Kick-off memo: six-wheel sample return rover

University teams that enter outdoor sample return contests ask us for a machine they can program instead of build. It must cross a lawn by itself, find a sample by camera, pick it up, store it and bring it home. Each rover is ordered by one team. Expect two a year.

What the teams need:
- Samples weigh up to 1 kg. The rover picks them up at least 250 mm ahead of its front wheels.
- It runs for 2 hours on a charge, from a 25.6 V supply, which suits the teams' chargers.
- Speed on level grass is at least 1.2 m/s. It climbs a 15° grass slope.
- With any one wheel on an 80 mm step, all six stay on the ground. Nothing but the wheels hangs lower than 50 mm.
- The camera looks ahead from at least 750 mm above the ground, and can look round and down.
- At the start it fits in a 1.5 m cube. It passes a 0.9 m door and weighs at most 80 kg.
- The rules ask for a red stop button on top, which halts all motion while the computer stays on. The stopped rover must stand on that same slope.
- It carries the organiser's pause radio on top: 108 x 144 x 28 mm, 12 V, with two M4 threads 100 mm apart underneath.
- It meets dew, soil and dust. In rain it goes under cover.

Bought parts, material and outside work should stay within 25,000 euros a rover. Teams repair it in the field with hand tools, so what wears or blows must be within reach.

We are a small machine shop with two fitters. We do not weld, and two machines a year pay for no mould or die.

The designer's answer:

I start with the loads. My budget is 64 kg, but the sum of the parts drifts to about 71 kg, so I size for 71. That is 697 N, or 116 N a wheel. On a 15° slope the weight pulls back with 180 N. With 203 mm wheels this is 180 x 0.1015 / 6 = 3.0 N·m a wheel to stand still. Rolling on grass, taken as 0.09 of the weight, brings it to 4.1 N·m to climb. For a kerb I take a blow of 500 N at one axle.

**Six wheels on three pivots**

Six wheels on a rigid frame would leave some in the air at every bump. Springs soft enough for an 80 mm step let the body sink and sway under the camera. A rocker suspension with a differential works, but the differential has to cross the body where batteries and boards must go. I use three plain bogies instead. Each side bogie carries a front and a middle wheel, and a cross beam carries the rear pair. The body stands on three pivots, so it cannot rock and needs neither spring nor differential. That also saves money.

The side pivots sit 192 mm ahead of mid-length and the rear one 340 mm behind it. With the mass centred 15 mm ahead of the middle, each pivot takes a third. An 80 mm step under a middle wheel tilts its bogie by asin(80/318) = 14.6°, and the body's own pitch adds about 2°. The stops allow 23°. A rear wheel on the same step asks asin(80/690) = 6.7° of the cross beam's 8°.

The pivots turn in flanged composite bushes on ground, nickel-plated 20 mm axles of 42CrMo4. Bare, each bush would stand open to soil by 0.25 mm at its flange, so felt rings, glued on and then oiled, close both ends of every pivot. The rear beam is slotted 30 x 60 section, sawn and drilled. Its hanger bolts into the slots.

**Turning on grass**

Skid steering would save four motors. But turning on the spot drags the wheels sideways: 0.8 x 697 N x 0.234 m mean lever = 130 N·m. The six drives at their rated 6 N·m give 355 N x 0.345 m = 122 N·m. So the four corners steer, ±90° each but the rear drives no more than 70° forward, with the wheel's middle directly under the steering axis. Twisting a standing tyre then takes at most about 124 N x 0.8 x 25 mm = 2.5 N·m, and the gearmotor gives 10.

The kerb blow acts 160 mm below the lower steering bearing: 80 N·m. With 45 mm between the bearings, that loads the upper 6003 with 1.8 kN and the lower 6004 with 2.3 kN, inside their static ratings of 3.25 and 5 kN. The shaft is worst off just above the 20 mm journal, where it steps down to 18 mm: 1.78 kN x 38 mm gives about 118 MPa. It is tempered 420 stainless, which yields at 600.

Each wheel has a 63 mm gearmotor in line with its axle, at 135 rpm and 6 N·m. A brake of 0.32 N·m behind the 26:1 gear holds 8.3 N·m at the wheel. The wheel is two halves of PA12, made from nylon powder because a mould is out of the question, with rough-top belting bonded between their lips.

**A body that comes apart with hand tools**

Without welding, the frame is two 25 mm square tubes, screwed through corner blocks to a 20 mm plate behind and directly to a 10 mm plate in front. Crush sleeves keep the screws from flattening the tubes. Above it stand three decks with 1 mm aluminium skins on an 8 mm honeycomb core. A solid sheet as stiff as this sandwich would be 7.9 mm thick and nearly four times as heavy, which the 80 kg limit cannot spare. Four M6 tie rods hold the upper two decks down.

Six 12.8 V, 15 Ah blocks, two in series and three side by side, give 25.6 V and 1,152 Wh. They slide out at the ends of the low deck once a keeper is off, and at the rear a strap too; at the front the middle one goes last. The fuses face the right edge of the floor.

Plates that only need an outline are laser cut. Where an edge must lie square to a bore, as on the pivot blocks and bogie beams, the piece is milled from the solid.

The stop button breaks one line, which feeds the main contactor's coil and nine power-off brakes. The computer hangs on another rail and stays on.

**Reaching the sample and putting it away**

A scoop on the nose would be cheap, but it takes grass along and needs a lift to the store. An arm does both jobs. Its links of 240 and 280 mm and a 225 mm hand reach 745 mm from a shoulder 462 mm up. Stretched out with 1 kg, I estimate 15.4 N·m at the shoulder and 7.8 at the elbow.

Turret and shoulder share one module: a flat motor of 0.3 N·m, a 100:1 strain wave set and a crossed roller bearing. It gives 0.3 x 100 x 0.7 = 21 N·m, and I rate it at 20. A third module at the elbow would be the simplest layout, but such sets are among the dearest parts of the arm, and its weight would sit 240 mm out. The cost aim decides for a plain 3 N·m gearmotor, about 105 mm along the upper arm, with two roller chains: 3 x 27/11 x 19/11 x 0.9 = 11 N·m. The second chain pulls 450 N, a tenth of its strength.

The wrist is a self-locking worm gearmotor of 3.5 N·m; the sample asks 2.2 and the hand about 0.5 more. One servo turns both geared fingers. Its 4.5 N·m, shared over levers of about 120 mm, gives 19 N a jaw, and rubber faces carry 2 x 19 x 0.6 = 23 N.

A bin on top would take the radio's place and make the arm lift every sample past the camera. I hang a cloth pouch under the belly instead. The folded arm pushes its hand back through a flap, which falls shut behind it.

Standing on the top deck, the camera head would look from about 690 mm. A 20 mm square tube mast beside the arm lifts the lens axis to 866.

**Cables and assembly**

The cables to wheels, mast and arm run mostly outside and cross each joint in a free loop, where they can be seen and changed. The frame comes first, then the floor with its boards while the top is open, then decks and batteries, mast, arm, pouch and last the bogies. The pouch covers screws under the floor, so it comes off first for work there.

**What holds at the limits**

- Sample of 1 kg: met by estimate at full stretch, with 15.4 of 20 N·m, 7.8 of 11 and 2.7 of 3.5, and 23 N of grip for 10 N. To be tested.
- Pick-up point: met, 294 mm ahead of the front tyres.
- Two hours at 25.6 V: not shown yet. The blocks allow 576 W on average; what the drives, arm and computer draw over a run has to be added up, then tested.
- Speed: met, 135 rpm x 0.638 m = 1.4 m/s.
- Slope: met for torque, 4.1 of 6 N·m to climb and 3.0 of 8.3 to stand. Grip is open: the treads must hold 241 N on 673 N of wheel load, or 0.36, to climb and 0.27 to stand. I have to measure that on dewy grass before release; if they slip, the belting must give way to a coarser tread.
- Step of 80 mm under one wheel: met for contact. Climbing it is to be tested.
- Clearance: met, 60 mm under the middle axle blocks. A higher stone between the wheel lines strikes the middle drives.
- Camera height: met, 866 mm, with pan and tilt.
- Start cube: met, about 1,200 mm long with the arm folded and under 1,000 high at any tilt of the camera, its cables included.
- Door: met, 794 mm over the axle ends with the wheels straight.
- Mass: about 71 kg, 7 over my own budget but under 80. To be weighed.
- Radio: met. Its 108 x 144 mm case stands on the top deck, held by two M4 screws 100 mm apart from below, and the control board feeds it 12 V.
- Stop button: in place on the top deck. That it halts every drive while the computer runs on is to be tested.
- Dew and dust: missed as drawn. The ball bearings are sealed and felt rings close the pivot bushes, but the equipment bays are open at the sides. Before release the bays need covers that come off with hand tools but leave the battery's main plug within a hand's reach; the heat behind the covers has to be worked out. To be tested.
- Field repair: met for wheels, batteries and the fuse block. Missed for the boards on the floor and their own small fuses, which need the decks off. Before release both must come within reach with the decks on; how, past the deck posts and the cables, has to be worked out.
- Cost: not costed, so I can't say yet whether it keeps within 25,000 euros. Bought parts, material and outside work have to be priced before release. The passive bogies, the chain-driven elbow, stock sections and repeated corner parts serve it.

Two weak spots remain. The elbow is sized for 53 N sideways at the jaws, while the turret's peak of 45 N·m gives 118 N at 380 mm from its axis. The controller must therefore lower the turret's current limit as the radius shrinks, to 20 N·m at 380 mm; this limit is still to be written and tried on the arm. And on rough ground a rear drive motor swung more than 70° forward can meet a raised middle wheel, so the controller must forbid that swing on all ground, since it cannot tell when a wheel is raised.

The model printed after this text does not have these changes yet: it still lacks the bay covers and the access to the floor boards and their small fuses with the decks on.

design.py (build123d, millimetres) builds the pieces and their assembly, and ends with product, the parts list, where each made piece names the folder of its shop programs. Its other words: bodies: what moves as one, the first standing still; joins: how the copies of a body hold; joints: a tree, each at 0 in the pose drawn; stops: copies that meet at the end of a range; couples: gears, screws, belts and cables; rolls: how it runs on the floor; cables: drawn only; order: each copy with the way it comes from, and how far; show: about six seconds of the product at work; along: threaded on before the wire is fixed; yearly: how many are made in a year; spec: the ratings, loads, sizes and flows of such a product; drives: what moves each axis; tools: tool points with their payload. Part 1 of 5:

FILE: design.py
"""Six-wheel sample return rover: three bogies, four steered corners, a camera mast, a folding arm and a belly pouch.

x runs to the rear, y to the right side, z up."""
import math
from collections import defaultdict

from build123d import *


X, Y, Z = Vector(1, 0, 0), Vector(0, 1, 0), Vector(0, 0, 1)
SIDES = (-1, 1)
PITCH = {2.5: 0.45, 3: 0.5, 4: 0.7, 5: 0.8, 6: 1}
CLEARANCE = {2.5: 2.9, 3: 3.4, 4: 4.5, 5: 5.5, 6: 6.6}
PILOT = {2.9: 2.3, 3.5: 2.8}  # for tapping screws in nylon
SLEEVE_D = {4: 7, 5: 8, 6: 10}  # crush sleeves, pushed into the square tubes through one wall
SUNK_HEAD = 2.24  # ISO 10642 head, times the thread
LEAD_IN, WASHER_T = 0.5, 1.6
CHAIN_PITCH, CHAIN_ROLLER, CHAIN_H, CHAIN_W, SPROCKET_T, SPROCKET_TIP = 8, 5, 7.1, 8.6, 2.8, 2  # ISO 606 05B-1, 4.4 kN


def circle_points(diameter, count, first=0.0):
    turns = [math.radians(first + 360 * k / count) for k in range(count)]
    return [(diameter / 2 * math.cos(a), diameter / 2 * math.sin(a)) for a in turns]


def grid(xs, ys):
    return [(x, y) for x in xs for y in ys]


def shifted(points, by):
    return [(x + by[0], y + by[1]) for x, y in points]


def both(value):
    return (-value, value)


def belt_centres(pitch, teeth, small, large):
    """Distance between the axes of two pulleys in an endless toothed belt."""
    free = pitch * (teeth - (small + large) / 2)
    return (free + math.sqrt(free ** 2 - 2 * (pitch * (large - small) / math.pi) ** 2)) / 4


def pitch_radius(teeth):
    return CHAIN_PITCH / 2 / math.sin(math.pi / teeth)


def chain_centres(links, small, large):
    """Distance between the axes of two sprockets in a chain of that many links, with 0.2 of slack."""
    free = CHAIN_PITCH * (links - (small + large) / 2)
    return round((free + math.sqrt(free ** 2 - 2 * (CHAIN_PITCH * (large - small) / math.pi) ** 2)) / 4 - 0.2, 1)


def tooth_radius(pitch, teeth):
    return pitch * teeth / 2 / math.pi - 0.38


# ---- Running gear
WHEELBASE, TRACK, MIDDLE_X = 680, 690, -22
WHEEL_D, TREAD_W, TREAD_BASE_D, TREAD_RIBS = 203, 25, 198, 60
AXLE_Z = WHEEL_D / 2
STEER_POSE = 7
STEER_FORWARD = {-1: 90, 1: 70}  # how far the front and the rear drives swing forward; beyond it a rear one can meet a raised middle wheel
RIM_D, RIM_INSIDE_D, WHEEL_HALF_T, NAVE_D, SPOKES, SPOKE_W, RIM_BOSS_D = 193, 176, 14, 68, 6, 9, 13
RIM_SCREWS = circle_points(172, SPOKES)
HUB_SCREWS = circle_points(47.6, 6, 30)  # 1.875 inch hub pattern
HUB_SCREW_SEAT = 8.5
HUB_D, HUB_FLANGE_T, HUB_BOSS_D, HUB_END, HUB_PILOT_D, HUB_PILOT_END = 60, 8, 26, -34, 28, 4
KEYS = {8: (2, 1.2, 1), 12: (4, 2.5, 1.8), 15: (5, 3, 2.3)}  # DIN 6885 by shaft: width, depth in the shaft and in the hub
AXLE_D, AXLE_END, KEY_L, HUB_SET_Z = 12, -52, 32, -28
KEY_W, KEY_DEPTH, KEY_RISE = KEYS[AXLE_D]

# Wheel drive, measured inboard from the wheel's middle plane
BLOCK_W, BLOCK_FROM, BLOCK_T, BLOCK_LIP, BLOCK_BORE = 60, 25, 21, 2, 23
BLOCK_TO, BLOCK_MID = BLOCK_FROM + BLOCK_T, BLOCK_FROM + BLOCK_T / 2
NOSE_D, NOSE_L = 34, 9.5  # the block's nose carries the outer bearing, 17.5 from the inner: 1.2 kN at a bump with side grip, of 2.4 kN static rating
WHEEL_BEARING_Z = (BLOCK_FROM - NOSE_L + BLOCK_LIP, BLOCK_TO - 11)
GEARHEAD_D, DRIVE_FLANGE_FROM, DRIVE_FLANGE_TO, DRIVE_MOTOR_D, DRIVE_END = 52, 92, 106, 63, 212
DRIVE_FLANGE_MID = (DRIVE_FLANGE_FROM + DRIVE_FLANGE_TO) / 2
DRIVE_FACE_SCREWS = circle_points(42, 4)
DRIVE_SIDE_SCREWS = both(17.5)
BEARINGS = {"6001": (12, 28, 8, 17.1), "6004": (20, 42, 12, 27), "6003": (17, 35, 10, 22.8), "6802": (15, 24, 5, 17.9), "6800": (10, 19, 5, 12.9)}  # bore, outside, width, inner ring; all are sealed (2RS)
LOWER_BEARING, UPPER_BEARING, BOSS_WALL = "6004", "6003", 4  # steering; a kerb (81 N m) puts 2.3 and 1.8 kN on them, of 5 and 3.25 kN static rating
ARM_BEARINGS = ("6800", "6802")
SLID_BEARINGS = (LOWER_BEARING, *ARM_BEARINGS)  # pressed on their shafts first, and slid into H7 seats with them
BEARING_SEAT, JOURNAL_PRESS = {size: bearing[1] if size in SLID_BEARINGS else round(bearing[1] - 0.01, 2) for size, bearing in BEARINGS.items()}, 0.006  # H7 or N7, and k5

# Corner unit: y runs inboard from the steering axis
FORK_TOP, FORK_TUBE_H, FORK_TUBE_WALL, FORK_TUBE_Y, FORK_T = 248, 30, 4, (-36, 48), 5
FORK_SCREW_Z, FORK_SCREW_Y = FORK_TOP - FORK_TUBE_H / 2, (-24, 6, 36)
FORK_LEG_Y, FORK_FOOT_Y, FORK_FOOT_TOP, FORK_HOLE_D, FORK_HOLE_Z = (50, 108), 24, 138, 16, (153, 203)
FORK_WINDOW = (42, 28)
STEER_SHAFT_D, STEER_BODY_D, STEER_SHOULDER_D, STEER_FLANGE_D, STEER_FLANGE_T, STEER_PILOT_D, STEER_SHAFT_TOP = 15, 18, 26, 44, 7, 12, 334
STEER_SCREWS = circle_points(32, 4, 45)
BEAM_W, BEAM_H, BEAM_Z, BEAM_END_Y, BEAM_SLOT = 60, 30, 270, 38, 8  # slotted section, 30 x 60, slot 8
PLATE_T, PLATE_Y, PLATE_LIP = 8, (-30, 108), 2
LOWER_PLATE_Z, UPPER_PLATE_Z = BEAM_Z - PLATE_T, BEAM_Z + BEAM_H
PLATE_TOP = UPPER_PLATE_Z + PLATE_T
LOWER_BEARING_Z, UPPER_BEARING_Z = BEAM_Z - PLATE_LIP - BEARINGS[LOWER_BEARING][2], UPPER_PLATE_Z + PLATE_LIP
PLATE_DOWEL_D, PLATE_DOWEL_L = 6, 45  # two dowels through the beam line up the seats of a corner's plates
SHIM_Z, SHIM_T = UPPER_BEARING_Z + BEARINGS[UPPER_BEARING][2], 0.5  # picked from 0.1 to 1 to take up the tolerance of beam and plates
CIRCLIP_Z, CIRCLIP_GROOVE_D, CIRCLIP_GROOVE_W = SHIM_Z + SHIM_T, 16.2, 1.1  # DIN 471
BEAM_SCREW_X, BEAM_SCREW_Y = both(BEAM_W / 4), (58, 96)
STAND_H, STAND_W, STAND_WAIST, STAND_X, STAND_Y, STAND_SCREW_Y = 64, 76, 42, 24, 68, both(14)
STAND_SCREWS = grid(both(STAND_X), [STAND_Y + y for y in STAND_SCREW_Y])
MOTOR_PLATE_Z, MOTOR_PLATE_T = PLATE_TOP + STAND_H, 5
STEER_MOTOR_Z = MOTOR_PLATE_Z + MOTOR_PLATE_T
STEER_MOTOR_PILOT_D, STEER_MOTOR_SHAFT_D, STEER_MOTOR_SCREWS = 28, 12, circle_points(35, 4, 45)  # face of a 42 mm planetary head
COUPLING_D, COUPLING_Z, COUPLING_L, COUPLING_SET = 30, 315, 52, (10, 43)
STEER_KEY_L, STEER_KEY_Z = 16, 324.5
FLAT = 1  # depth of the flats under set screws
SENSOR_BELT, SENSOR_BELT_Z, SENSOR_PULLEY_Z, SENSOR_SET_Z = (3, 82, 30, 30), 275, 273.5, 18  # HTD 3M: pitch, teeth of belt and pulleys
SENSOR_X, SENSOR_PLATE_T, SENSOR_SHAFT_D = belt_centres(*SENSOR_BELT), 3, 6
SENSOR_PLATE_SCREWS, SENSOR_SCREWS = grid([24], both(16)), grid([0], both(12))

# Bogies
SIDE_PIVOT_X, SIDE_PIVOT_Z, SIDE_SWING = -192, 293, 23  # all wheels stay down over a step of one wheel radius
REAR_PIVOT_Z, REAR_SWING = 243, 8
THICK_PLATE = 20
# Composite bushes take their size from an H7 seat: 20.01 or more, less 0.025 where a hub is pressed in round them, which leaves 0.04 on the plated axles
FLANGED_BUSH_COMPOSITE_BORE = 20  # shaft diameter
FLANGED_BUSH_COMPOSITE_OD = 23  # housing bore
FLANGED_BUSH_COMPOSITE_L = 16.5  # length in all, flange included
FLANGED_BUSH_COMPOSITE_FLANGE = 30  # flange diameter
FLANGED_BUSH_COMPOSITE_WALL = 1.5  # wall and flange thickness
FLANGED_BUSH_COMPOSITE_CH = 0.6  # length of the 20 degree lead-in outside
PIVOT_D, BUSH_D, BUSH_FLANGE_T = FLANGED_BUSH_COMPOSITE_BORE, FLANGED_BUSH_COMPOSITE_OD, FLANGED_BUSH_COMPOSITE_WALL  # the bush is sold oversize for its H7 bore
PIVOT_BORE, PIVOT_PLAY = 14, 0.07
PIVOT_HUB_D, PIVOT_HUB_L, PIVOT_RIM_D, PIVOT_RIM_T, PIVOT_PRESS, END_PLAY = 32, 44, 38, 4, 0.04, 0.5
COLLAR_D, COLLAR_L, PIVOT_SPACER_D = 40, 14, 31.5
PIVOT_FELT, HUB_FELT = (30.4, 36), (31.6, 38, 14)  # bore, outside, length: one fills the gap round a bush's flange, the other laps from a side hub over its spacer
CROSS_PINS = {"Collar pin": (5, COLLAR_D), "Cross pin": (5, 28), "Sprocket pin": (4, 18)}  # spring pins: diameter, length
REAR_FLANGE_D, REAR_FLANGE_T, REAR_FLANGE_SCREWS = 52, 10.25, grid(both(16), both(12))  # leaves the felt the same gap as a collar does
STOP_PIN_D, STOP_PIN_L, STOP_R, STOP_TURN = 16, 100, 45, 195  # 39 N m of a lifted wheel bends it by 155 MPa
STOP_AT = circle_points(2 * STOP_R, 1, STOP_TURN)[0]
REAR_STOP_D, REAR_STOP_L, REAR_STOP_Y = 10, 35, 140  # the rear beam lands on these pins
PIN_PRESS = 0.03
STOP_PIN_HOLE, REAR_STOP_HOLE = round(STOP_PIN_D - PIN_PRESS, 2), round(REAR_STOP_D - PIN_PRESS, 2)
LINK_W, LINK_WALL, LINK_SLOPE, LINK_L, LINK_OVER, LINK_SCREW_AT = 25, 2, 42, 222, (10, 28), (2, 42)
BOGIE_Y = BLOCK_MID + LINK_W / 2  # outer face of the bogie beam, inboard of the wheels
HANGER_W, HANGER_T, HANGER_EAR_W, HANGER_EAR_T = 120, 40, 20, 12
HANGER_SCREWS = grid(BEAM_SCREW_X, both((HANGER_W + HANGER_EAR_W) / 2))  # into slot nuts; peak traction pulls each with 1.1 kN
SLOT_LIP = 2.2

# ---- Body
RAIL_W, RAIL_WALL, RAIL_Y, RAIL_Z, RAIL_X = 25, 2, 205, 222, (-410, 308)
RAIL_TOP = RAIL_Z + RAIL_W
BASE_PLATE_X, BASE_PLATE_T = (RAIL_X[0], -302), 10
BASE_PLATE_TOP = RAIL_TOP + BASE_PLATE_T
BASE_PLATE_SCREWS = grid((-345, -315), both(RAIL_Y))
SHEET_T, SHEET_R = 2, 2
FLOOR_X, FLOOR_W, FLOOR_LIP = (-300, 280), 440, 12
FLOOR_TOP = RAIL_TOP + SHEET_T
CROSSBAR_X, RAIL_INSIDE, RAIL_MID_Z, RAIL_HOLE_X = RAIL_X[1] - THICK_PLATE, RAIL_Y - RAIL_W / 2, RAIL_Z + RAIL_W / 2, (-57, 163)
CORNER_BLOCK, CORNER_RAIL_SCREWS, CORNER_BAR_SCREWS = (90, 46), (32, 78), (11, 35)  # from the frame's inside corner
DECK_T, SKIN_T, DECK_W, CORE_CELL, CORE_STEP = 10, 1, 436, 6.4, 9
LOW_DECK_Z, MID_DECK_Z, TOP_DECK_Z = 310, 418, 533
LOW_DECK_X, MID_DECK_X, TOP_DECK_X, TOP_DECK_W, TOP_DECK_CORNER = (-285, 305), (-290, 327), (-298, 314), 570, 56
MID_DECK_NOTCH = (-248, 115)  # lets the shoulder swing by
LOW_TOP, MID_TOP, TOP_TOP = LOW_DECK_Z + DECK_T, MID_DECK_Z + DECK_T, TOP_DECK_Z + DECK_T
UPRIGHT_X, UPRIGHT_W, UPRIGHT_WAIST, UPRIGHT_DOWEL_X, DOWEL_D, DOWEL_DEPTH = (-162, 172), 73, 41, both(14), 4, 10
TIE_RODS, TIE_ROD_L, TIE_ROD_Z, TIE_ROD_BORE = grid(UPRIGHT_X, both(RAIL_Y)), 255, 553, 11
UPRIGHT_DOWELS = [(x + step, y) for step in UPRIGHT_DOWEL_X for x, y in TIE_RODS]
POST_D, POST_L, POST_THREAD, POST_X = 12, LOW_DECK_Z - FLOOR_TOP, 16, (-96, UPRIGHT_X[1], 270)
PIVOT_BLOCK_X, PIVOT_BLOCK_SCREW_X = (-263, -148), (-254, UPRIGHT_X[0])
FRAME_SCREWS, FRONT_POSTS = grid(PIVOT_BLOCK_SCREW_X + POST_X, both(RAIL_Y)), grid(POST_X[:1], both(RAIL_Y))
LOW_DECK_SCREWS = grid((PIVOT_BLOCK_SCREW_X[0], POST_X[0], POST_X[2]), both(RAIL_Y))
CLOTH_T, CLOTH_R, SEAM_W, STRIP_W, STRIP_T, CLOTH_WASHER_T, STRIP_X, POUCH_SCREW_X = 1, 2, 10, 25, 3, 1, (-296, 180), range(-280, 161, 110)
POUCH_Z, POUCH_FLOOR_X, POUCH_HALF, POUCH_TOP_HALF = 112, (-312, 80), 85, 130  # narrow enough for the drive motors to swing by
MOUTH_LEAN, BACK_LEAN = 24, 38  # from the vertical
MOUTH_DEPTH, MOUTH_WALL, SILL_H, MOUTH_SCREWS = 18, 6, 15, grid((-366, -318), both(110))
FLAP_T, FLAP_AT, FLAP_KNUCKLE_D, FLAP_HALF = 3, (-345, 237), 16, 100
FLAP_PLAY = 0.8  # at each knuckle, and under each screw's head

BATTERY_L, BATTERY_W, BATTERY_H, BATTERY_X, BATTERY_FRAME_T, BATTERY_BORDER, STRAP_Z = 248, 123, 88, (-137, 171), 15, 8, 372
BATTERY_PAD_T = 14
BATTERY_FRAME_SCREWS = grid([BATTERY_L / 2 + 10], both(165)) + grid([34 - BATTERY_L / 2], both(1.5 * BATTERY_W + BATTERY_BORDER / 2))
PLUG_AT, PLUG_SIZE, PLUG_SEAM = (-86, -206), (78, 21, 46), 31
# Equipment: length, width, height, middle, and fixing holes from that middle (holes
COMPUTER = (210, 210, 80), (17, -100), grid(both(85), both(85))
BLUE_BOX = (104, 52, 50), (-236, -166), grid(both(35), [0])
NETWORK_SWITCH = (104, 52, 44), (-244, -166), []
WHITE_BOX = (86, 62, 44), (256, -172), grid(both(28), [0])
CONVERTER = (96, 56, 30), (274, -70), grid(both(35), [0])
SUPPLY = (130, 170, 72), (260, 84), grid([0], both(65))
DRIVE_BOX = (130, 124, 28), (258, 86), []
RADIO = (104, 136, 28), (33, 3), grid([0], both(50))
CONTACTOR = (56, 50, 50), (236, -120), grid(both(20), [0])
FUSE_BLOCK = (80, 56, 52), (221, 186), grid(both(30), [-14])  # at the floor's right edge, where its fuses pull out sideways
INERTIAL_UNIT = (44, 40, 24), (150, 0), grid(both(15), [0])
LAMP_AT, LAMP_PAD = (-142, -114), (92, 86, 25)
STOP_BOX, STOP_BOX_AT, STOP_BOX_WALL, STOP_BUTTON_AT, PAUSE_SWITCH_AT = (98, 84, 57), (232, 80), 3, (16, 4), (-26, 12)
STOP_BOX_SCREWS = grid(both(42), both(35))
LOOM_PLUGS = [(SUPPLY[1][0] + SUPPLY[0][0] / 2 + 9.5, y, 488) for y in (36, 68)]
BOARD_T, BOARD_SPACER = 1.6, 8
DRIVER_BOARD, DRIVER_HOLES, DRIVER_X, DRIVER_Y = (160, 110), grid(both(75), both(50)), (-88, 86), 126
CONTROL_BOARD, CONTROL_HOLES, CONTROL_AT = (120, 90), grid(both(55), both(40)), (0, 0)
ARM_BOARD, ARM_BOARD_HOLES = (64, 54), grid(both(27), both(22))
# Sockets on the boards, from each board's middle
SOCKET_H, MOTOR_SOCKET_STEP, MOTOR_SOCKET_Y = 10, 46, -46
DRIVER_SOCKETS = {"supply": (-52, 45), "home": (-22, 48), "bus in": (12, 48), "bus out": (32, 48), "sensor": (54, 48)}
CONTROL_SOCKETS = {"arm bus": (-53, 24), "mast": (-53, -17), "left bus": (-25, -38), "coil": (30, -38), "inertial unit": (53, -8), "supply": (53, 18),
                   "right bus": (-38, 38), "computer": (-21, 38), "radio": (-2, 38), "stop": (20, 38), "lamp": (39, 38)}
ARM_SOCKETS = {"supply": (-27, 11), "bus": (-28, -7), "elbow": (0, 22), "wrist": (27, 6), "gripper": (15, -22)}
LOOM_HOLE_D, LEAD_HOLE_D, HOME_HOLE_D, POWER_HOLE, RISER_HOLE = 24, 12, 7, (17, -150), (17, 123)
CABLE_BUSHES = {"Loom bush": (LOOM_HOLE_D, DECK_T), "Motor lead bush": (LEAD_HOLE_D, MOTOR_PLATE_T), "Home lead bush": (HOME_HOLE_D, 8)}
MOTOR_LEAD_Y, TIE_W, TIE_T, BEAM_TIE_Y, LINK_TIE_AT, MAST_TIE_Z = 58, 4.8, 1.2, (-208, -90, 90, 208), (74, 136), (640,)
MOTOR_TIE_AT, CHARGE_PLUG_AT, RADIO_PLUG_AT = 130, (340, 84, 130), (77, -25, 556)
STEER_SLEEVE_D, STEER_SLEEVE = 5, [(0, 48, 508, Vector(0, 3, -1)), (0, 86, 460, -Z), (0, 72, 404, Vector(0, -1, -3))]  # over a steering motor's lead: its ends and middle, with its direction
CAMERA_LEAD_TIE, ARM_CLIP_X, ARM_CLIP_Z = (166, 0, 27, Vector(1, 0, -1.4)), (150, 185), 29

# ---- Mast and camera head
MAST_W, MAST_WALL, MAST_AT, MAST_TOP = 20, 2, (-382, -200), 714
MAST_FOOT_W, MAST_FOOT_H, MAST_FOOT_SCREW_X, MAST_SCREW_Z, MAST_HEAD_SCREW_Z = 44, 60, both(14), (22, 48), (690, 705)
ANGLE_W, ANGLE_T, ANGLE_X, ANGLE_TOP = 40, 4, (-430, -356), 722
ANGLE_Y = MAST_AT[1] - MAST_W / 2 - ANGLE_T
PAN_AT = (-403, -193)
SERVO_X, SERVO_W, SERVO_H, HORN_D, HORN_T = (-12, 38.6), 35.6, 35.5, 22, 3
HORN_SCREWS, SERVO_SCREWS = circle_points(16, 4, 45), grid((22, 33), both(7))
GRIPPER_SERVO_X, GRIPPER_SERVO_W, GRIPPER_SERVO_H = (-13.5, 45), 33.5, 44
SERVO_FOOT_SCREWS = grid([-6], both(10)) + SERVO_SCREWS[2:]
TILT_Z, CRADLE_X, BRACKET_W, BRACKET_RISE = 783, (-14, 38), 26, 36
CRADLE_Z = ANGLE_TOP + SERVO_H + HORN_T
LENS_PLATE, LENS_SCREWS = (64, 50, 2), grid([0], both(10))
LENS_X, LENS_W, LENS_H, LENS_AXIS_Z, LENS_SEAM = (-66, 37), 70, 78, 43, (27, 27.8)
CAMERA_X, CAMERA_W = (54, 96), 29

# ---- Arm
YAW_X, YAW_Z, SHOULDER_X, SHOULDER_Z = -355, 398, -416, 462
UPPER_ARM_L, UPPER_ARM_POSE, FOREARM_L, FOREARM_POSE, HAND_POSE, TOOL_L = 240, 62, 280, 213, 216, 225
# Joint module, measured from its output face
RING_D, RING_BORE, RING_SPLIT_D, RING_T, RING_SINK = 70, 20, 44, 12, 3.3  # crossed roller bearing 20 x 70 x 12, both rings flush
OUTPUT_SHIM_D, OUTPUT_SHIM_T = 41, 0.5  # keeps the driven plate off the fixed ring
RING_Z = (-OUTPUT_SHIM_T - RING_T, -OUTPUT_SHIM_T)
# All screws of the output are class 12.9, on degreased faces: by friction the six M5 of the cup carry 60 N m, the six M3 on each side of the ring 50
RING_SCREWS, OUTPUT_SCREWS, CUP_SCREWS = circle_points(57, 6), circle_points(28, 6), circle_points(19, 6, 30)
SPLINE_SCREWS, FLANGE_SCREWS, FLAT_MOTOR_SCREWS = circle_points(54, 12, 15), circle_points(66, 4, 45), circle_points(36, 4)
MOUNT_T, MOUNT_SEAT, MOUNT_BORE = 8, 1.5, 50
MOUNT_Z = RING_Z[0] + MOUNT_SEAT - MOUNT_T
CUP_Z, SPLINE_Z, SPLINE_D, SPLINE_T, CUP_BORE, OUTPUT_SINK, OUTPUT_SINK_D = -25, -46.4, 60, 6.5, 10, 3.5, 6.2  # strain wave cup set, size 17
HOUSING_D, HOUSING_BORE, HOUSING_END, FLANGE_T, FLAT_MOTOR_PILOT_D = 72, 46, -58, 5, 22
FLAT_MOTOR_Z, FLAT_MOTOR_D, FLAT_MOTOR_L, SMALL_SHAFT_D = HOUSING_END - FLANGE_T, 56, 36, 8
COLUMN_D, COLUMN_WALL = 90, 8
COLUMN_L, COLUMN_SCREWS = YAW_Z + MOUNT_Z - BASE_PLATE_TOP, circle_points(COLUMN_D - COLUMN_WALL, 4, 45)
TURRET_T, CHEEK_FOOT_W, CHEEK_SCREW_X = 8, 60, (-24, -6, 12)
# Each arm joint has a Hall switch, which faces its magnet when the arm is folded as drawn
HOME_SWITCH, MAGNET_D, MAGNET_T, HOME_R = (10, 12, 9), 8, 3, {"module": 41.5, "elbow": 37, "wrist": 23}
# Arm links: x along the link, z across to the right; the upper arm's front is its -y side
COVER_WALL, SHOULDER_BOX_W, SHOULDER_BOX_TOP, SHOULDER_BOX_DEPTH, BOX_DEPTH = 2.5, 88, 50, 103, 98
SHOULDER_BOX_SCREWS, HOME_LEAD_AT = grid([43], both(37)), (HOME_R["module"], 18)
SHOULDER_R, ELBOW_R, WRIST_R = 52, 32, 28
ARM_PLATE_T, ARM_SHELL_T, ARM_SEAT, LOBE_T = 6, 33, 4, 22
ARM_T = 2 * ARM_PLATE_T + ARM_SHELL_T
ARM_SCREWS = [(-45, 0), (45, 41), (45, -41), (170, 31), (170, -31)]
ELBOW_BOX_X, ELBOW_BOX_Y = (60, 133), (-89, -40)
ELBOW_BOX_SCREWS = [(66, -46), (66, -83)]
# Links, teeth of the small and the large sprocket; 11 N m at the elbow pulls the second chain with 450 N, a tenth of its strength
FIRST_CHAIN, SECOND_CHAIN, FIRST_CHAIN_Z, SECOND_CHAIN_Z = (36, 11, 27), (50, 11, 19), 12.5, 33
COUNTER_X = UPPER_ARM_L - chain_centres(*SECOND_CHAIN)
ELBOW_MOTOR_BEARING = -86  # direction from the countershaft to the motor
ELBOW_MOTOR_AT = shifted(circle_points(2 * chain_centres(*FIRST_CHAIN), 1, ELBOW_MOTOR_BEARING), (COUNTER_X, 0))[0]
ELBOW_MOTOR_SCREWS = grid(both(15.5), both(15.5))  # NEMA 17 face
SHAFT_FROM, SHAFT_TO = ARM_PLATE_T - ARM_SEAT + 5, ARM_PLATE_T + ARM_SHELL_T + ARM_SEAT - 5  # between the bearings
SHOULDER_TO = SHAFT_TO - 0.4  # the shafts' shoulders leave room for the printed shell's tolerance
MOTOR_TRAVEL = 2.4  # the motor slides to take up the first chain's slack, a shoe the second's
SHOE_AT, SHOE_L, SHOE_W, SHOE_R, SHOE_TRAVEL, SHOE_SINK, SHOE_RECESS_W, SHOE_INSERT_L = 84, 20, 12, 30, 10, 3, 10.5, 9
COUNTER_D, ELBOW_SHAFT_D, ELBOW_BODY_D, ELBOW_SHAFT_END, HUB_PIN_Z = 12, 15, 17, 68, 62
SPROCKET_PIN_Z = {"Large counter sprocket": 17.5, "Small counter sprocket": 25.5, "Elbow sprocket": 22}
LID_T, LID_SCREWS = 2, [(164, -9), (215, -20)]
FOREARM_Y, FOREARM_PLATE_T, FOREARM_SHELL_T, FOREARM_BACK_T = ARM_T + 2, 5, 28, 2  # the plate carries the hand; shell and back are its cover
FOREARM_SCREWS = [(45, 25), (45, -25), (150, 23.5), (222, -22.5)]
ELBOW_HUB_SCREWS, ELBOW_HUB_PILOT_D = circle_points(36, 4, 45), 22
WORM_SCREWS = grid((-33, 7), both(14))
HAND_SCREWS, HAND_Z, HAND_MID_Z, HAND_PLATE_T = circle_points(26, 3), -16, -38, 11  # the hand's neck takes the side load on the jaws
PALM_Y, FINGER_A, FINGER_T, FINGER_MODULE, FINGER_TEETH, FINGER_OPEN = (-10, -8), 115, 15.5, 2.5, 16, 30
HORN_SCREW_SEAT, INSERT_D, INSERT_L = 13.3, 7, 12
SHOULDER_L, SHOULDER_THREAD = 16, 11  # ISO 7379
FINGER_R, FINGER_Y = FINGER_MODULE * FINGER_TEETH / 2, PALM_Y[0] + HORN_T
JAW_A, JAW_SKEW, JAW_L, JAW_OFFSET, JAW_FLANGE, JAW_TOOTH, JAW_GAP = 208, 20, 96, -10, 15, 40, 0.5
JAW_TOE, JAW_PAD_T = 25, 2  # the teeth lean inward and close under the sample
JAW_SCREWS = grid(both(30), [9.5])


# ---------------------------------------------------------------- Features
CUT = Mode.SUBTRACT


def at(origin, z=Z, x=None):
    """The place whose z axis points along z."""
    return Plane(origin, x_dir=x or (X if abs(Vector(z).X) < 0.9 else Y), z_dir=z).location


def on(points, z):
    return [(x, y, z) for x, y in points]


def block(xs, ys, zs, mode=Mode.ADD):
    with Locations((sum(xs) / 2, sum(ys) / 2, sum(zs) / 2)):
        Box(abs(xs[1] - xs[0]), abs(ys[1] - ys[0]), abs(zs[1] - zs[0]), mode=mode)


def pegs(d, points, along, length, mode=Mode.ADD):
    with Locations(*[at(p, along) for p in points]):
        Cylinder(d / 2, length, align=(Align.CENTER, Align.CENTER, Align.MIN), mode=mode)


def disc(d, z0, z1, centre=(0, 0), mode=Mode.ADD):
    pegs(d, [(*centre, z0)], Z, z1 - z0, mode)


def holes(d, points, along, depth):
    pegs(d, points, along, depth, CUT)


def tapped(thread, points, along, depth):
    """Blind threads; the core drill goes three pitches deeper."""
    holes(thread, points, along, depth)
    holes(thread - PITCH[thread], points, along, depth + 3 * PITCH[thread])


def countersunk(thread, points, along, depth):
    holes(CLEARANCE[thread], points, along, depth)
    head, neck = SUNK_HEAD * thread / 2, CLEARANCE[thread] / 2
    with Locations(*[at(p, along) for p in points]):
        Cone(head, neck, head - neck, align=(Align.CENTER, Align.CENTER, Align.MIN), mode=CUT)


def seat(d, point, along, depth, lead=LEAD_IN):
    """A fitted bore with its lead-in."""
    holes(d, [point], along, depth)
    with Locations(at(point, along)):
        Cone(d / 2 + lead, d / 2, lead, align=(Align.CENTER, Align.CENTER, Align.MIN), mode=CUT)


def outline(*corners):
    """A polygon; a third number rounds that corner."""
    with BuildSketch() as sketch:
        Polygon(*[c[:2] for c in corners], align=None)
        for x, y, radius in (c for c in corners if len(c) > 2 and c[2]):
            fillet(sketch.vertices().sort_by_distance((x, y, 0))[0], radius)
    return sketch.sketch


def oblong(xs, ys, radius=0):
    return outline((xs[0], ys[0], radius), (xs[1], ys[0], radius), (xs[1], ys[1], radius), (xs[0], ys[1], radius))


def waisted(width, waist, height):
    """The hourglass outline of uprights and motor stands."""
    ear, flare = 6, (width - waist) / 2
    right = [(width / 2, 0), (width / 2, ear), (waist / 2, ear + flare, 5), (waist / 2, height - ear - flare, 5), (width / 2, height - ear), (width / 2, height)]
    return outline(*right, *[(-c[0], *c[1:]) for c in reversed(right)])


def tapered(r0, r1, length):
    """Two circles on the x axis and the tangents between them."""
    lean = math.asin((r0 - r1) / length)
    s, c = math.sin(lean), math.cos(lean)
    with BuildSketch() as sketch:
        with BuildLine():
            ThreePointArc((r0 * s, r0 * c), (-r0, 0), (r0 * s, -r0 * c))
            Line((r0 * s, -r0 * c), (length + r1 * s, -r1 * c))
            ThreePointArc((length + r1 * s, -r1 * c), (length + r1, 0), (length + r1 * s, r1 * c))
            Line((length + r1 * s, r1 * c), (r0 * s, r0 * c))
        make_face()
    return sketch.sketch


def raised(sketch, z0, z1, mode=Mode.ADD, place=Location()):
    extrude(place * Pos(0, 0, z0) * sketch, amount=z1 - z0, dir=Plane(place).z_dir, mode=mode)


def section(*corners):
    """Half section of a round piece as (radius, z); a third number chamfers that corner."""
    points = []
    for before, corner, after in zip(corners[-1:] + corners[:-1], corners, corners[1:] + corners[:1]):
        here = Vector(corner[:2])
        cut = [here + (Vector(other[:2]) - here).normalized() * corner[2] for other in (before, after)] if len(corner) > 2 else [here]
        points += [(round(p.X, 3), round(p.Y, 3)) for p in cut]
    return points


def turned(points, mode=Mode.ADD):
    revolve(Plane.XZ * outline(*points), Axis.Z, mode=mode)


def folded(xs, width, leg, sides=SIDES):
    """Sheet on z = 0 whose edges at y = side x width / 2 are bent up; leg is their outline in x and z."""
    flat = width / 2 - SHEET_T - SHEET_R
    with BuildSketch() as bend:
        Circle(SHEET_R + SHEET_T)
        Circle(SHEET_R, mode=CUT)
        Rectangle(20, 20, align=(Align.MIN, Align.MAX), mode=Mode.INTERSECT)
    block(xs, (-flat, flat), (0, SHEET_T))
    for side in sides:
        raised(bend.sketch, 0, xs[1] - xs[0], place=at((xs[side < 0], side * flat, SHEET_T + SHEET_R), X * side, Y * side))
        raised(leg, 0, SHEET_T, place=at((0, side * width / 2 + (side < 0) * SHEET_T, 0), -Y, X))


def stop_slot(centre, direction, swing):
    """The curved slot whose ends a stop pin meets."""
    play = 0.4
    turn = swing - math.degrees(play / 2 / STOP_R)
    with BuildSketch() as slot:
        SlotArc(CenterArc(centre, STOP_R, direction - turn, 2 * turn), STOP_PIN_D + play)
    return slot.sketch


def female(d, points, along, depth):
    """The tapped holes of a bought unit."""
    return [{"male": False, "d": d, "pitch": PITCH[d], "from": list(p), "to": list(Vector(p) + along * depth)} for p in points]


# ---------------------------------------------------------------- Wheels and corners
def wheel_half():
    with BuildSketch() as web:
        Circle(RIM_D / 2)
        Circle(RIM_INSIDE_D / 2, mode=CUT)
        Circle(NAVE_D / 2)
        with PolarLocations(RIM_INSIDE_D / 4 + 2, SPOKES):
            Rectangle(RIM_INSIDE_D / 2, SPOKE_W)
        with Locations(*RIM_SCREWS):
            Circle(RIM_BOSS_D / 2)
        fillet(web.vertices().filter_by(lambda v: min(abs(math.hypot(v.X, v.Y) - d / 2) for d in (RIM_INSIDE_D, NAVE_D)) < 0.01), 4)
    raised(web.sketch, 0, WHEEL_HALF_T)
    turned([(RIM_D / 2 - 1, TREAD_W / 2), (TREAD_BASE_D / 2, TREAD_W / 2), (TREAD_BASE_D / 2, WHEEL_HALF_T), (RIM_D / 2 - 1, WHEEL_HALF_T)])  # lip beside the tread
    dish = (NAVE_D / 2 + 1, RIM_INSIDE_D / 2 - RIM_BOSS_D + 3)
    turned([(dish[0], WHEEL_HALF_T), (dish[0] + 8, WHEEL_HALF_T - 4), (dish[1] - 8, WHEEL_HALF_T - 4), (dish[1], WHEEL_HALF_T)], CUT)  # the spokes are slimmer than rim and nave
    disc(HUB_PILOT_D + 0.3, 0, WHEEL_HALF_T, mode=CUT)
    holes(CLEARANCE[5], on(HUB_SCREWS, 0), Z, WHEEL_HALF_T)


def make_outer_wheel_half():
    with BuildPart() as half:
        wheel_half()
        holes(3.9, on(RIM_SCREWS, 0), Z, WHEEL_HALF_T)
        holes(7.6, on(RIM_SCREWS, WHEEL_HALF_T), -Z, 3)
    return half.part


def make_inner_wheel_half():
    with BuildPart() as half:
        wheel_half()
        holes(PILOT[3.5], on(RIM_SCREWS, 0), Z, WHEEL_HALF_T)
        holes(10, on(HUB_SCREWS, HUB_SCREW_SEAT), Z, WHEEL_HALF_T)
    return half.part


HUB_FACE = -WHEEL_HALF_T - HUB_FLANGE_T
WHEEL_HUB = section((AXLE_D / 2, HUB_END, LEAD_IN), (HUB_BOSS_D / 2, HUB_END, 1), (HUB_BOSS_D / 2, HUB_FACE), (HUB_D / 2, HUB_FACE, LEAD_IN), (HUB_D / 2, -WHEEL_HALF_T, LEAD_IN),
                    (HUB_PILOT_D / 2, -WHEEL_HALF_T), (HUB_PILOT_D / 2, HUB_PILOT_END, 1), (AXLE_D / 2, HUB_PILOT_END, LEAD_IN))
KEYWAY_TOP = AXLE_D / 2 + KEY_RISE


def make_wheel_hub():
    with BuildPart() as hub:
        turned(WHEEL_HUB)
        holes(5, on(HUB_SCREWS, -WHEEL_HALF_T), -Z, HUB_FLANGE_T)
        block((0, KEYWAY_TOP), both(KEY_W / 2), (HUB_END, HUB_PILOT_END), CUT)
        holes(4, [(0, 0, HUB_SET_Z)], X, HUB_BOSS_D)
    return hub.part


def make_axle_block():
    with BuildPart() as part:
        raised(oblong(both(BLOCK_W / 2), both(BLOCK_W / 2), 3), 0, BLOCK_T)
        disc(NOSE_D, -NOSE_L, 0)
        seat(BEARING_SEAT["6001"], (0, 0, BLOCK_T), -Z, BLOCK_T + NOSE_L - BLOCK_LIP)
        disc(BLOCK_BORE, -NOSE_L, BLOCK_LIP - NOSE_L, mode=CUT)
        holes(CLEARANCE[4], on(DRIVE_FACE_SCREWS, 0), Z, BLOCK_T)
        for side in SIDES:
            tapped(5, [(side * BLOCK_W / 2, y, BLOCK_T / 2) for y in DRIVE_SIDE_SCREWS], X * -side, 12)
    return part.part


FORK_TUBE_SCREWS = [(y, FORK_SCREW_Z) for y in FORK_SCREW_Y]
FORK_FOOT_SCREWS = grid((BLOCK_MID, DRIVE_FLANGE_MID), [AXLE_Z + z for z in DRIVE_SIDE_SCREWS])


def make_fork_plate():
    under, sole, middle = FORK_TOP - FORK_TUBE_H, AXLE_Z - BLOCK_W / 2, sum(FORK_LEG_Y) / 2
    with BuildPart() as plate:
        raised(outline((FORK_TUBE_Y[0], FORK_TOP, 2), (FORK_TUBE_Y[0], under, 2), (FORK_LEG_Y[0], under, 14), (FORK_LEG_Y[0], FORK_FOOT_TOP + 8, 8), (FORK_FOOT_Y, FORK_FOOT_TOP - 6, 8),
                       (FORK_FOOT_Y, sole, 4), (FORK_LEG_Y[1], sole, 4), (FORK_LEG_Y[1], FORK_TOP, 34)), 0, FORK_T)
        window = (BLOCK_MID + DRIVE_FLANGE_MID) / 2
        raised(oblong([window + y for y in both(FORK_WINDOW[0] / 2)], [AXLE_Z + z for z in both(FORK_WINDOW[1] / 2)], 5), 0, FORK_T, CUT)
        holes(FORK_HOLE_D, [(middle, z, 0) for z in FORK_HOLE_Z], Z, FORK_T)
        holes(CLEARANCE[5], on(FORK_TUBE_SCREWS + FORK_FOOT_SCREWS, 0), Z, FORK_T)
    return plate.part


def make_fork_tube():
    """Its top face is z = 0."""
    half, wall = BLOCK_W / 2, FORK_TUBE_WALL
    with BuildPart() as tube:
        block(both(half), FORK_TUBE_Y, (-FORK_TUBE_H, 0))
        block(both(half - wall), FORK_TUBE_Y, (wall - FORK_TUBE_H, -wall), CUT)
        holes(STEER_PILOT_D + 0.1, [(0, 0, 0)], -Z, wall)
        holes(CLEARANCE[5], on(STEER_SCREWS, 0), -Z, wall)
        holes(10, on(STEER_SCREWS, -FORK_TUBE_H), Z, wall)  # the flange screws go in through these
        for side in SIDES:
            holes(CLEARANCE[5], [(side * half, y, -FORK_TUBE_H / 2) for y in FORK_SCREW_Y], X * -side, wall)
    return tube.part


LOWER_JOURNAL, UPPER_JOURNAL = [(BEARINGS[size][0] + JOURNAL_PRESS) / 2 for size in (LOWER_BEARING, UPPER_BEARING)]
# Each step is smaller than the one below, so that it passes the lower bearing and the pulley freely; the inside corners keep the tool's R0.4
STEER_STEPS = [(STEER_SHOULDER_D / 2, LOWER_BEARING_Z, 0.3), (LOWER_JOURNAL, BEAM_Z - 1, 0.3), (STEER_BODY_D / 2 - 0.01, UPPER_PLATE_Z), (UPPER_JOURNAL, COUPLING_Z, 0.3),
               (STEER_SHAFT_D / 2, STEER_SHAFT_TOP, 0.3)]  # radius, top, chamfer
STEER_SHAFT = section((0, -FORK_TUBE_WALL), (STEER_PILOT_D / 2, -FORK_TUBE_WALL, LEAD_IN), (STEER_PILOT_D / 2, 0), (STEER_FLANGE_D / 2, 0, LEAD_IN), (STEER_FLANGE_D / 2, STEER_FLANGE_T, LEAD_IN),
                      *[corner for (r, top, *edge), foot in zip(STEER_STEPS, [FORK_TOP + STEER_FLANGE_T] + [step[1] for step in STEER_STEPS]) for corner in ((r, foot - FORK_TOP), (r, top - FORK_TOP, *edge))],
                      (0, STEER_SHAFT_TOP - FORK_TOP))
STEER_FLAT = [SENSOR_PULLEY_Z + SENSOR_SET_Z - FORK_TOP + end for end in both(5)]
STEER_KEY_W, STEER_KEY_BED = KEYS[STEER_SHAFT_D][0], STEER_SHAFT_D / 2 - KEYS[STEER_SHAFT_D][1]
STEER_GROOVE = (CIRCLIP_GROOVE_D, CIRCLIP_Z - FORK_TOP, CIRCLIP_GROOVE_W)


def steering_keyseat():
    """The key's outline on the floor of its seat."""
    with BuildSketch() as key:
        SlotOverall(STEER_KEY_L, STEER_KEY_W)
    return at((STEER_KEY_BED, 0, STEER_KEY_Z - FORK_TOP), X, Z) * key.sketch


def make_steering_shaft():
    d, z, width = STEER_GROOVE
    with BuildPart() as shaft:
        turned(STEER_SHAFT)
        turned([(d / 2, z), (d, z), (d, z + width), (d / 2, z + width)], CUT)
        holes(5, on(STEER_SCREWS, 0), Z, STEER_FLANGE_T)
        block((STEER_BODY_D / 2 - FLAT, STEER_BODY_D), both(STEER_BODY_D), STEER_FLAT, CUT)
        extrude(steering_keyseat(), amount=STEER_KEY_W, dir=X, mode=CUT)
    return shaft.part


BEAM_SCREWS, PLATE_DOWELS = grid(BEAM_SCREW_X, BEAM_SCREW_Y), grid([0], BEAM_SCREW_Y)


def bearing_boss(bearing):
    """Diameter and top of the boss round a steering bearing."""
    bore, outside, width, inner = BEARINGS[bearing]
    return outside + 2 * BOSS_WALL, PLATE_LIP + width


def bearing_plate(bearing):
    """The bearing's seat opens upward."""
    half, (boss, top) = BEAM_W / 2, bearing_boss(bearing)
    raised(outline((-half, PLATE_Y[0], 8), (half, PLATE_Y[0], 8), (half, PLATE_Y[1], 2), (-half, PLATE_Y[1], 2)), 0, PLATE_T)
    disc(boss, PLATE_T, top)
    seat(BEARING_SEAT[bearing], (0, 0, top), -Z, top - PLATE_LIP)
    disc(BEARINGS[bearing][1] - 4, 0, PLATE_LIP, mode=CUT)
    holes(PLATE_DOWEL_D, on(PLATE_DOWELS, 0), Z, PLATE_T)


def make_lower_bearing_plate():
    with BuildPart() as plate:
        bearing_plate(LOWER_BEARING)
        holes(5, on(BEAM_SCREWS, 0), Z, PLATE_T)
    return plate.part


def make_upper_bearing_plate():
    with BuildPart() as plate:
        bearing_plate(UPPER_BEARING)
        holes(CLEARANCE[5], on(BEAM_SCREWS, 0), Z, PLATE_T)
        countersunk(4, on(STAND_SCREWS, 0), Z, PLATE_T)
        holes(4, [(side * x, y, 0) for side in SIDES for x, y in SENSOR_PLATE_SCREWS], Z, PLATE_T)
    return plate.part


def make_motor_stand():
    with BuildPart() as stand:
        raised(waisted(STAND_W, STAND_WAIST, STAND_H), 0, PLATE_T)
        for y, way in ((0, Y), (STAND_H, -Y)):
            tapped(4, [(x, y, PLATE_T / 2) for x in STAND_SCREW_Y], way, 10)
    return stand.part


def make_motor_plate():
    half, end = STAND_X + PLATE_T / 2 + 1, STAND_Y + STAND_W / 2
    with BuildPart() as plate:
        raised(outline((-half, -26, 10), (half, -26, 10), (half, end, 2), (-half, end, 2)), 0, MOTOR_PLATE_T)
        disc(STEER_MOTOR_PILOT_D + 0.2, 0, MOTOR_PLATE_T, mode=CUT)
        holes(CLEARANCE[4], on(STEER_MOTOR_SCREWS + STAND_SCREWS, 0), Z, MOTOR_PLATE_T)
        disc(LEAD_HOLE_D, 0, MOTOR_PLATE_T, (0, MOTOR_LEAD_Y), CUT)
    return plate.part


def make_sensor_plate():
    with BuildPart() as plate:
        raised(outline((18, -23, 3), (SENSOR_X + 18, -18, 4), (SENSOR_X + 18, 18, 4), (18, 23, 3)), 0, SENSOR_PLATE_T)
        disc(bearing_boss(UPPER_BEARING)[0] + 2, 0, SENSOR_PLATE_T, mode=CUT)
        with BuildSketch():
            with Locations(*SENSOR_PLATE_SCREWS):
                SlotOverall(6, CLEARANCE[4])  # for the belt's tension
        extrude(amount=SENSOR_PLATE_T, mode=CUT)
        disc(10, 0, SENSOR_PLATE_T, (SENSOR_X, 0), CUT)
        holes(CLEARANCE[3], on(shifted(SENSOR_SCREWS, (SENSOR_X, 0)), 0), Z, SENSOR_PLATE_T)
    return plate.part

# ---------------------------------------------------------------- Bogies
def beam_section():
    """Outline and hollows of the slotted section, about its middle."""
    cell, mouth = BEAM_H / 2, BEAM_SLOT / 2
    lip = cell - SLOT_LIP
    slot = [(-mouth, cell), (-mouth, lip), (-8, lip), (-8, lip - 2), (-3.2, 6), (3.2, 6), (8, lip - 2), (8, lip), (mouth, lip), (mouth, cell)]
    top = [(-2 * cell, cell - 1), (1 - 2 * cell, cell), *[(x + middle, y) for middle in both(cell) for x, y in slot], (2 * cell - 1, cell), (2 * cell, cell - 1)]
    half = top + [(cell + y, -x) for x, y in slot]
    web = [(-4.8, cell - 2.2), (4.8, cell - 2.2), (4.8, 8.6), (9, 4.4)]
    hollow = web + [(x, -y) for x, y in web[:0:-1]] + [(-4.8, 2.2 - cell), (-4.8, -8.6), (-9, -4.4), (-9, 4.4), (-4.8, 8.6)]
    return half + [(-x, -y) for x, y in half], [hollow, *[shifted(circle_points(7, 8, 22.5), (middle, 0)) for middle in both(cell)]]


REAR_BEAM_Z = both(TRACK / 2 - BEAM_END_Y)
BEAM_STUB_Z = (BOGIE_Y + THICK_PLATE, PLATE_Y[1])


def slotted_beam(zs, screws):
    rim, hollows = beam_section()
    raised(outline(*rim), *zs)
    for hollow in hollows:
        raised(outline(*hollow), *zs, CUT)
    holes(CLEARANCE[5], [(x, BEAM_H / 2, z) for x in BEAM_SCREW_X for z in screws], -Y, BEAM_H)
    holes(CLEARANCE[PLATE_DOWEL_D], [(0, BEAM_H / 2, z) for z in screws], -Y, BEAM_H)


def make_rear_beam():
    with BuildPart() as beam:
        slotted_beam(REAR_BEAM_Z, [side * (TRACK / 2 - y) for side in SIDES for y in BEAM_SCREW_Y])
    return beam.part


def make_beam_stub():
    with BuildPart() as beam:
        slotted_beam(BEAM_STUB_Z, BEAM_SCREW_Y[1:])
    return beam.part


LINK_WAY = Vector(math.cos(math.radians(LINK_SLOPE)), 0, -math.sin(math.radians(LINK_SLOPE)))
LINK_UP = Vector(-LINK_WAY.Z, 0, LINK_WAY.X)
LINK_START = Vector(MIDDLE_X, 0, AXLE_Z) + LINK_UP * ((BLOCK_W + LINK_W) / 2) - LINK_WAY * LINK_L


def make_bogie_beam():
    """Drawn about its pivot, x to the rear and y up."""
    def by_link(along, up=0):
        p = LINK_START + LINK_WAY * along + LINK_UP * up
        return p.X - SIDE_PIVOT_X, p.Z - SIDE_PIVOT_Z
    nose, low = -WHEELBASE / 2 - SIDE_PIVOT_X, BEAM_Z - SIDE_PIVOT_Z
    tail, belly = LINK_SCREW_AT[1] + 12, by_link(LINK_SCREW_AT[1] - 7, -LINK_W / 2)
    with BuildPart() as beam:
        raised(outline((nose - BEAM_W / 2, low), (-74, low, 10), (-50, belly[1], 12), (*belly, 8), (*by_link(tail, -LINK_W / 2), 3), (*by_link(tail, LINK_W / 2), 3),
                       (*by_link(14, LINK_W / 2), 8), (42, 24, 3), (-58, 24, 10), (-78, low + BEAM_H, 10), (nose - BEAM_W / 2, low + BEAM_H)), 0, THICK_PLATE)
        seat(PIVOT_HUB_D, (0, 0, THICK_PLATE), -Z, THICK_PLATE)
        raised(stop_slot((0, 0), STOP_TURN, SIDE_SWING), 0, THICK_PLATE, CUT)
        holes(CLEARANCE[5], [(nose + x, low, THICK_PLATE / 2) for x in BEAM_SCREW_X], Y, BEAM_H)
        holes(CLEARANCE[PLATE_DOWEL_D], [(nose, low, THICK_PLATE / 2)], Y, BEAM_H)
        holes(6, on([by_link(s) for s in LINK_SCREW_AT], 0), Z, THICK_PLATE)
    return beam.part


def square_tube(xs, width, wall):
    block(xs, both(width / 2), both(width / 2))
    block(xs, both(width / 2 - wall), both(width / 2 - wall), CUT)


def sleeve_holes(sleeves, width, wall):
    """Each sleeve is (thread, x, side): it goes in from that side and stands on the opposite wall."""
    for thread, x, side in sleeves:
        holes(CLEARANCE[thread], [X * x + side * (width / 2)], -side, width)
        holes(SLEEVE_D[thread] + 0.1, [X * x + side * (width / 2)], -side, wall)


LINK_X = (-LINK_OVER[0], LINK_L + LINK_OVER[1])
LINK_SLEEVES = [(6, x, Y) for x in LINK_SCREW_AT] + [(5, LINK_L + x, -Z) for x in DRIVE_SIDE_SCREWS]


def make_middle_link():
    with BuildPart() as link:
        square_tube(LINK_X, LINK_W, LINK_WALL)
        sleeve_holes(LINK_SLEEVES, LINK_W, LINK_WALL)
    return link.part


def make_rear_hanger():
    """Drawn about its pivot, x across and y up; a bush goes into each face."""
    top, half = BEAM_Z - REAR_PIVOT_Z, HANGER_W / 2
    right = [(half + HANGER_EAR_W, top), (half + HANGER_EAR_W, top - HANGER_EAR_T, 2), (half - 5, top - HANGER_EAR_T, 9), (half - 5, 0, 4), (36, -25, 10)]
    with BuildPart() as hanger:
        raised(outline(*[(-c[0], *c[1:]) for c in right], *reversed(right)), 0, HANGER_T)
        for z, way in ((0, Z), (HANGER_T, -Z)):
            seat(BUSH_D, (0, 0, z), way, HANGER_T / 2, BUSH_FLANGE_T)  # the chamfer clears the flange's bend
        holes(CLEARANCE[6], [(across, top, HANGER_T / 2 + along) for along, across in HANGER_SCREWS], -Y, HANGER_EAR_T)
    return hanger.part


PIVOT_HUB = section((BUSH_D / 2, 0, BUSH_FLANGE_T), (PIVOT_RIM_D / 2, 0, LEAD_IN), (PIVOT_RIM_D / 2, PIVOT_RIM_T), ((PIVOT_HUB_D + PIVOT_PRESS) / 2, PIVOT_RIM_T), ((PIVOT_HUB_D + PIVOT_PRESS) / 2, PIVOT_RIM_T + THICK_PLATE),
                    (PIVOT_HUB_D / 2 - 0.2, PIVOT_RIM_T + THICK_PLATE + 1), (PIVOT_HUB_D / 2 - 0.2, PIVOT_HUB_L, LEAD_IN), (BUSH_D / 2, PIVOT_HUB_L, BUSH_FLANGE_T))


def make_pivot_hub():
    with BuildPart() as hub:
        turned(PIVOT_HUB)
    return hub.part


PIVOT_COLLAR = section((PIVOT_D / 2, 0, LEAD_IN), (COLLAR_D / 2, 0, 1), (COLLAR_D / 2, COLLAR_L, 1), (PIVOT_D / 2, COLLAR_L, LEAD_IN))


def pin_holes(pin, zs):
    """Across the z axis, along y."""
    d, length = CROSS_PINS[pin]
    holes(d, [(0, -length, z) for z in zs], Y, 2 * length)


def make_pivot_collar():
    with BuildPart() as collar:
        turned(PIVOT_COLLAR)
        pin_holes("Collar pin", [COLLAR_L / 2])
    return collar.part


SIDE_HUB_Y = TRACK / 2 - BOGIE_Y + PIVOT_RIM_T
HANGER_X = [(WHEELBASE + t) / 2 for t in both(HANGER_T)]
COLLAR_GAP = BUSH_FLANGE_T + END_PLAY / 2
SIDE_AXLE_Z, PIVOT_SPACER_Y = both(SIDE_HUB_Y + COLLAR_GAP + COLLAR_L + 1), (RAIL_Y + THICK_PLATE / 2, SIDE_HUB_Y - PIVOT_HUB_L - COLLAR_GAP)
REAR_AXLE_L, REAR_JOURNAL_Z = HANGER_X[1] + COLLAR_GAP + COLLAR_L + 1 - CROSSBAR_X, THICK_PLATE + REAR_FLANGE_T
PIVOT_SPACER = section((PIVOT_D / 2, 0, LEAD_IN), (PIVOT_SPACER_D / 2, 0, LEAD_IN), (PIVOT_SPACER_D / 2, PIVOT_SPACER_Y[1] - PIVOT_SPACER_Y[0], LEAD_IN), (PIVOT_D / 2, PIVOT_SPACER_Y[1] - PIVOT_SPACER_Y[0], LEAD_IN))


def make_pivot_spacer():
    """Takes a bogie's inward thrust to the pivot block"""
    with BuildPart() as spacer:
        turned(PIVOT_SPACER)
    return spacer.part


def make_side_axle():
    """A pinned collar at each end shuts both bogies and the pivot blocks in between them."""
    with BuildPart() as axle:
        disc(PIVOT_D - PIVOT_PLAY, *SIDE_AXLE_Z)
        disc(PIVOT_BORE, *SIDE_AXLE_Z, mode=CUT)
        pin_holes("Collar pin", both(SIDE_AXLE_Z[1] - 1 - COLLAR_L / 2))
    return axle.part


def rear_axle_section(journal):
    """Spigot, flange and journal; only the end is hollow."""
    spigot, flange, hollow = PIVOT_D / 2 - 0.01, REAR_FLANGE_D / 2, REAR_AXLE_L - COLLAR_L - 2
    return section((0, 0), (spigot, 0, LEAD_IN), (spigot, THICK_PLATE), (flange, THICK_PLATE, LEAD_IN), (flange, REAR_JOURNAL_Z, LEAD_IN), (journal / 2, REAR_JOURNAL_Z),
                   (journal / 2, REAR_AXLE_L, 1), (PIVOT_BORE / 2, REAR_AXLE_L), (PIVOT_BORE / 2, hollow), (0, hollow - 0.3 * PIVOT_BORE))


def make_rear_axle():
    """The flange takes the wheels' pull and their moment into the crossbar"""
    with BuildPart() as axle:
        turned(rear_axle_section(PIVOT_D - PIVOT_PLAY))
        holes(6, on(REAR_FLANGE_SCREWS, THICK_PLATE), Z, REAR_FLANGE_T)
        pin_holes("Collar pin", [REAR_AXLE_L - 1 - COLLAR_L / 2])
    return axle.part


# ---------------------------------------------------------------- Frame and decks
RAIL_SLEEVES = [(6, x, Z) for x, y in FRAME_SCREWS + BASE_PLATE_SCREWS if y > 0] + [(6, CROSSBAR_X - x, Y) for x in CORNER_RAIL_SCREWS]


def make_side_rail():
    with BuildPart() as rail:
        square_tube(RAIL_X, RAIL_W, RAIL_WALL)
        sleeve_holes(RAIL_SLEEVES, RAIL_W, RAIL_WALL)
        holes(CLEARANCE[5], [(x, -RAIL_W / 2, 0) for x in RAIL_HOLE_X], Y, RAIL_W)
    return rail.part


CROSSBAR_BOSS, CROSSBAR_EAR = 20, 14
REAR_STOP_RISE = (BEAM_Z - REAR_PIVOT_Z - REAR_STOP_D / 2 - REAR_STOP_Y * math.sin(math.radians(REAR_SWING))) / math.cos(math.radians(REAR_SWING))
CROSSBAR_SCREWS = [(side * (RAIL_INSIDE - y), RAIL_MID_Z - REAR_PIVOT_Z) for side in SIDES for y in CORNER_BAR_SCREWS]


def make_rear_crossbar():
    """Drawn about the rear pivot, x across and y up."""
    low, high = RAIL_Z - REAR_PIVOT_Z, RAIL_TOP - REAR_PIVOT_Z
    ear = [(REAR_STOP_Y + 22, high, 6), (REAR_STOP_Y + 12, CROSSBAR_EAR, 6), (REAR_STOP_Y - 12, CROSSBAR_EAR, 6), (REAR_STOP_Y - 22, high, 6)]
    right = [(RAIL_INSIDE, low), (RAIL_INSIDE, high), *ear, (90, high, 20), (45, CROSSBAR_BOSS, 20)]
    with BuildPart() as bar:
        raised(outline(*right, *[(-c[0], *c[1:]) for c in reversed(right)]), 0, THICK_PLATE)
        seat(PIVOT_D, (0, 0, THICK_PLATE), -Z, THICK_PLATE)
        holes(REAR_STOP_HOLE, [(x, REAR_STOP_RISE, 0) for x in both(REAR_STOP_Y)], Z, THICK_PLATE)
        holes(CLEARANCE[6], on(CROSSBAR_SCREWS + REAR_FLANGE_SCREWS, 0), Z, THICK_PLATE)
    return bar.part


def make_corner_block():
    """Takes the rear wheels' traction moment from the crossbar into the rail; x runs along the rail"""
    length, width = CORNER_BLOCK
    with BuildPart() as part:
        raised(outline((0, 0), (length, 0), (length, 20, 3), (24, width, 3), (0, width)), 0, THICK_PLATE)
        tapped(6, [(x, 0, THICK_PLATE / 2) for x in CORNER_RAIL_SCREWS], Y, 12)
        tapped(6, [(0, y, THICK_PLATE / 2) for y in CORNER_BAR_SCREWS], X, 12)
    return part.part
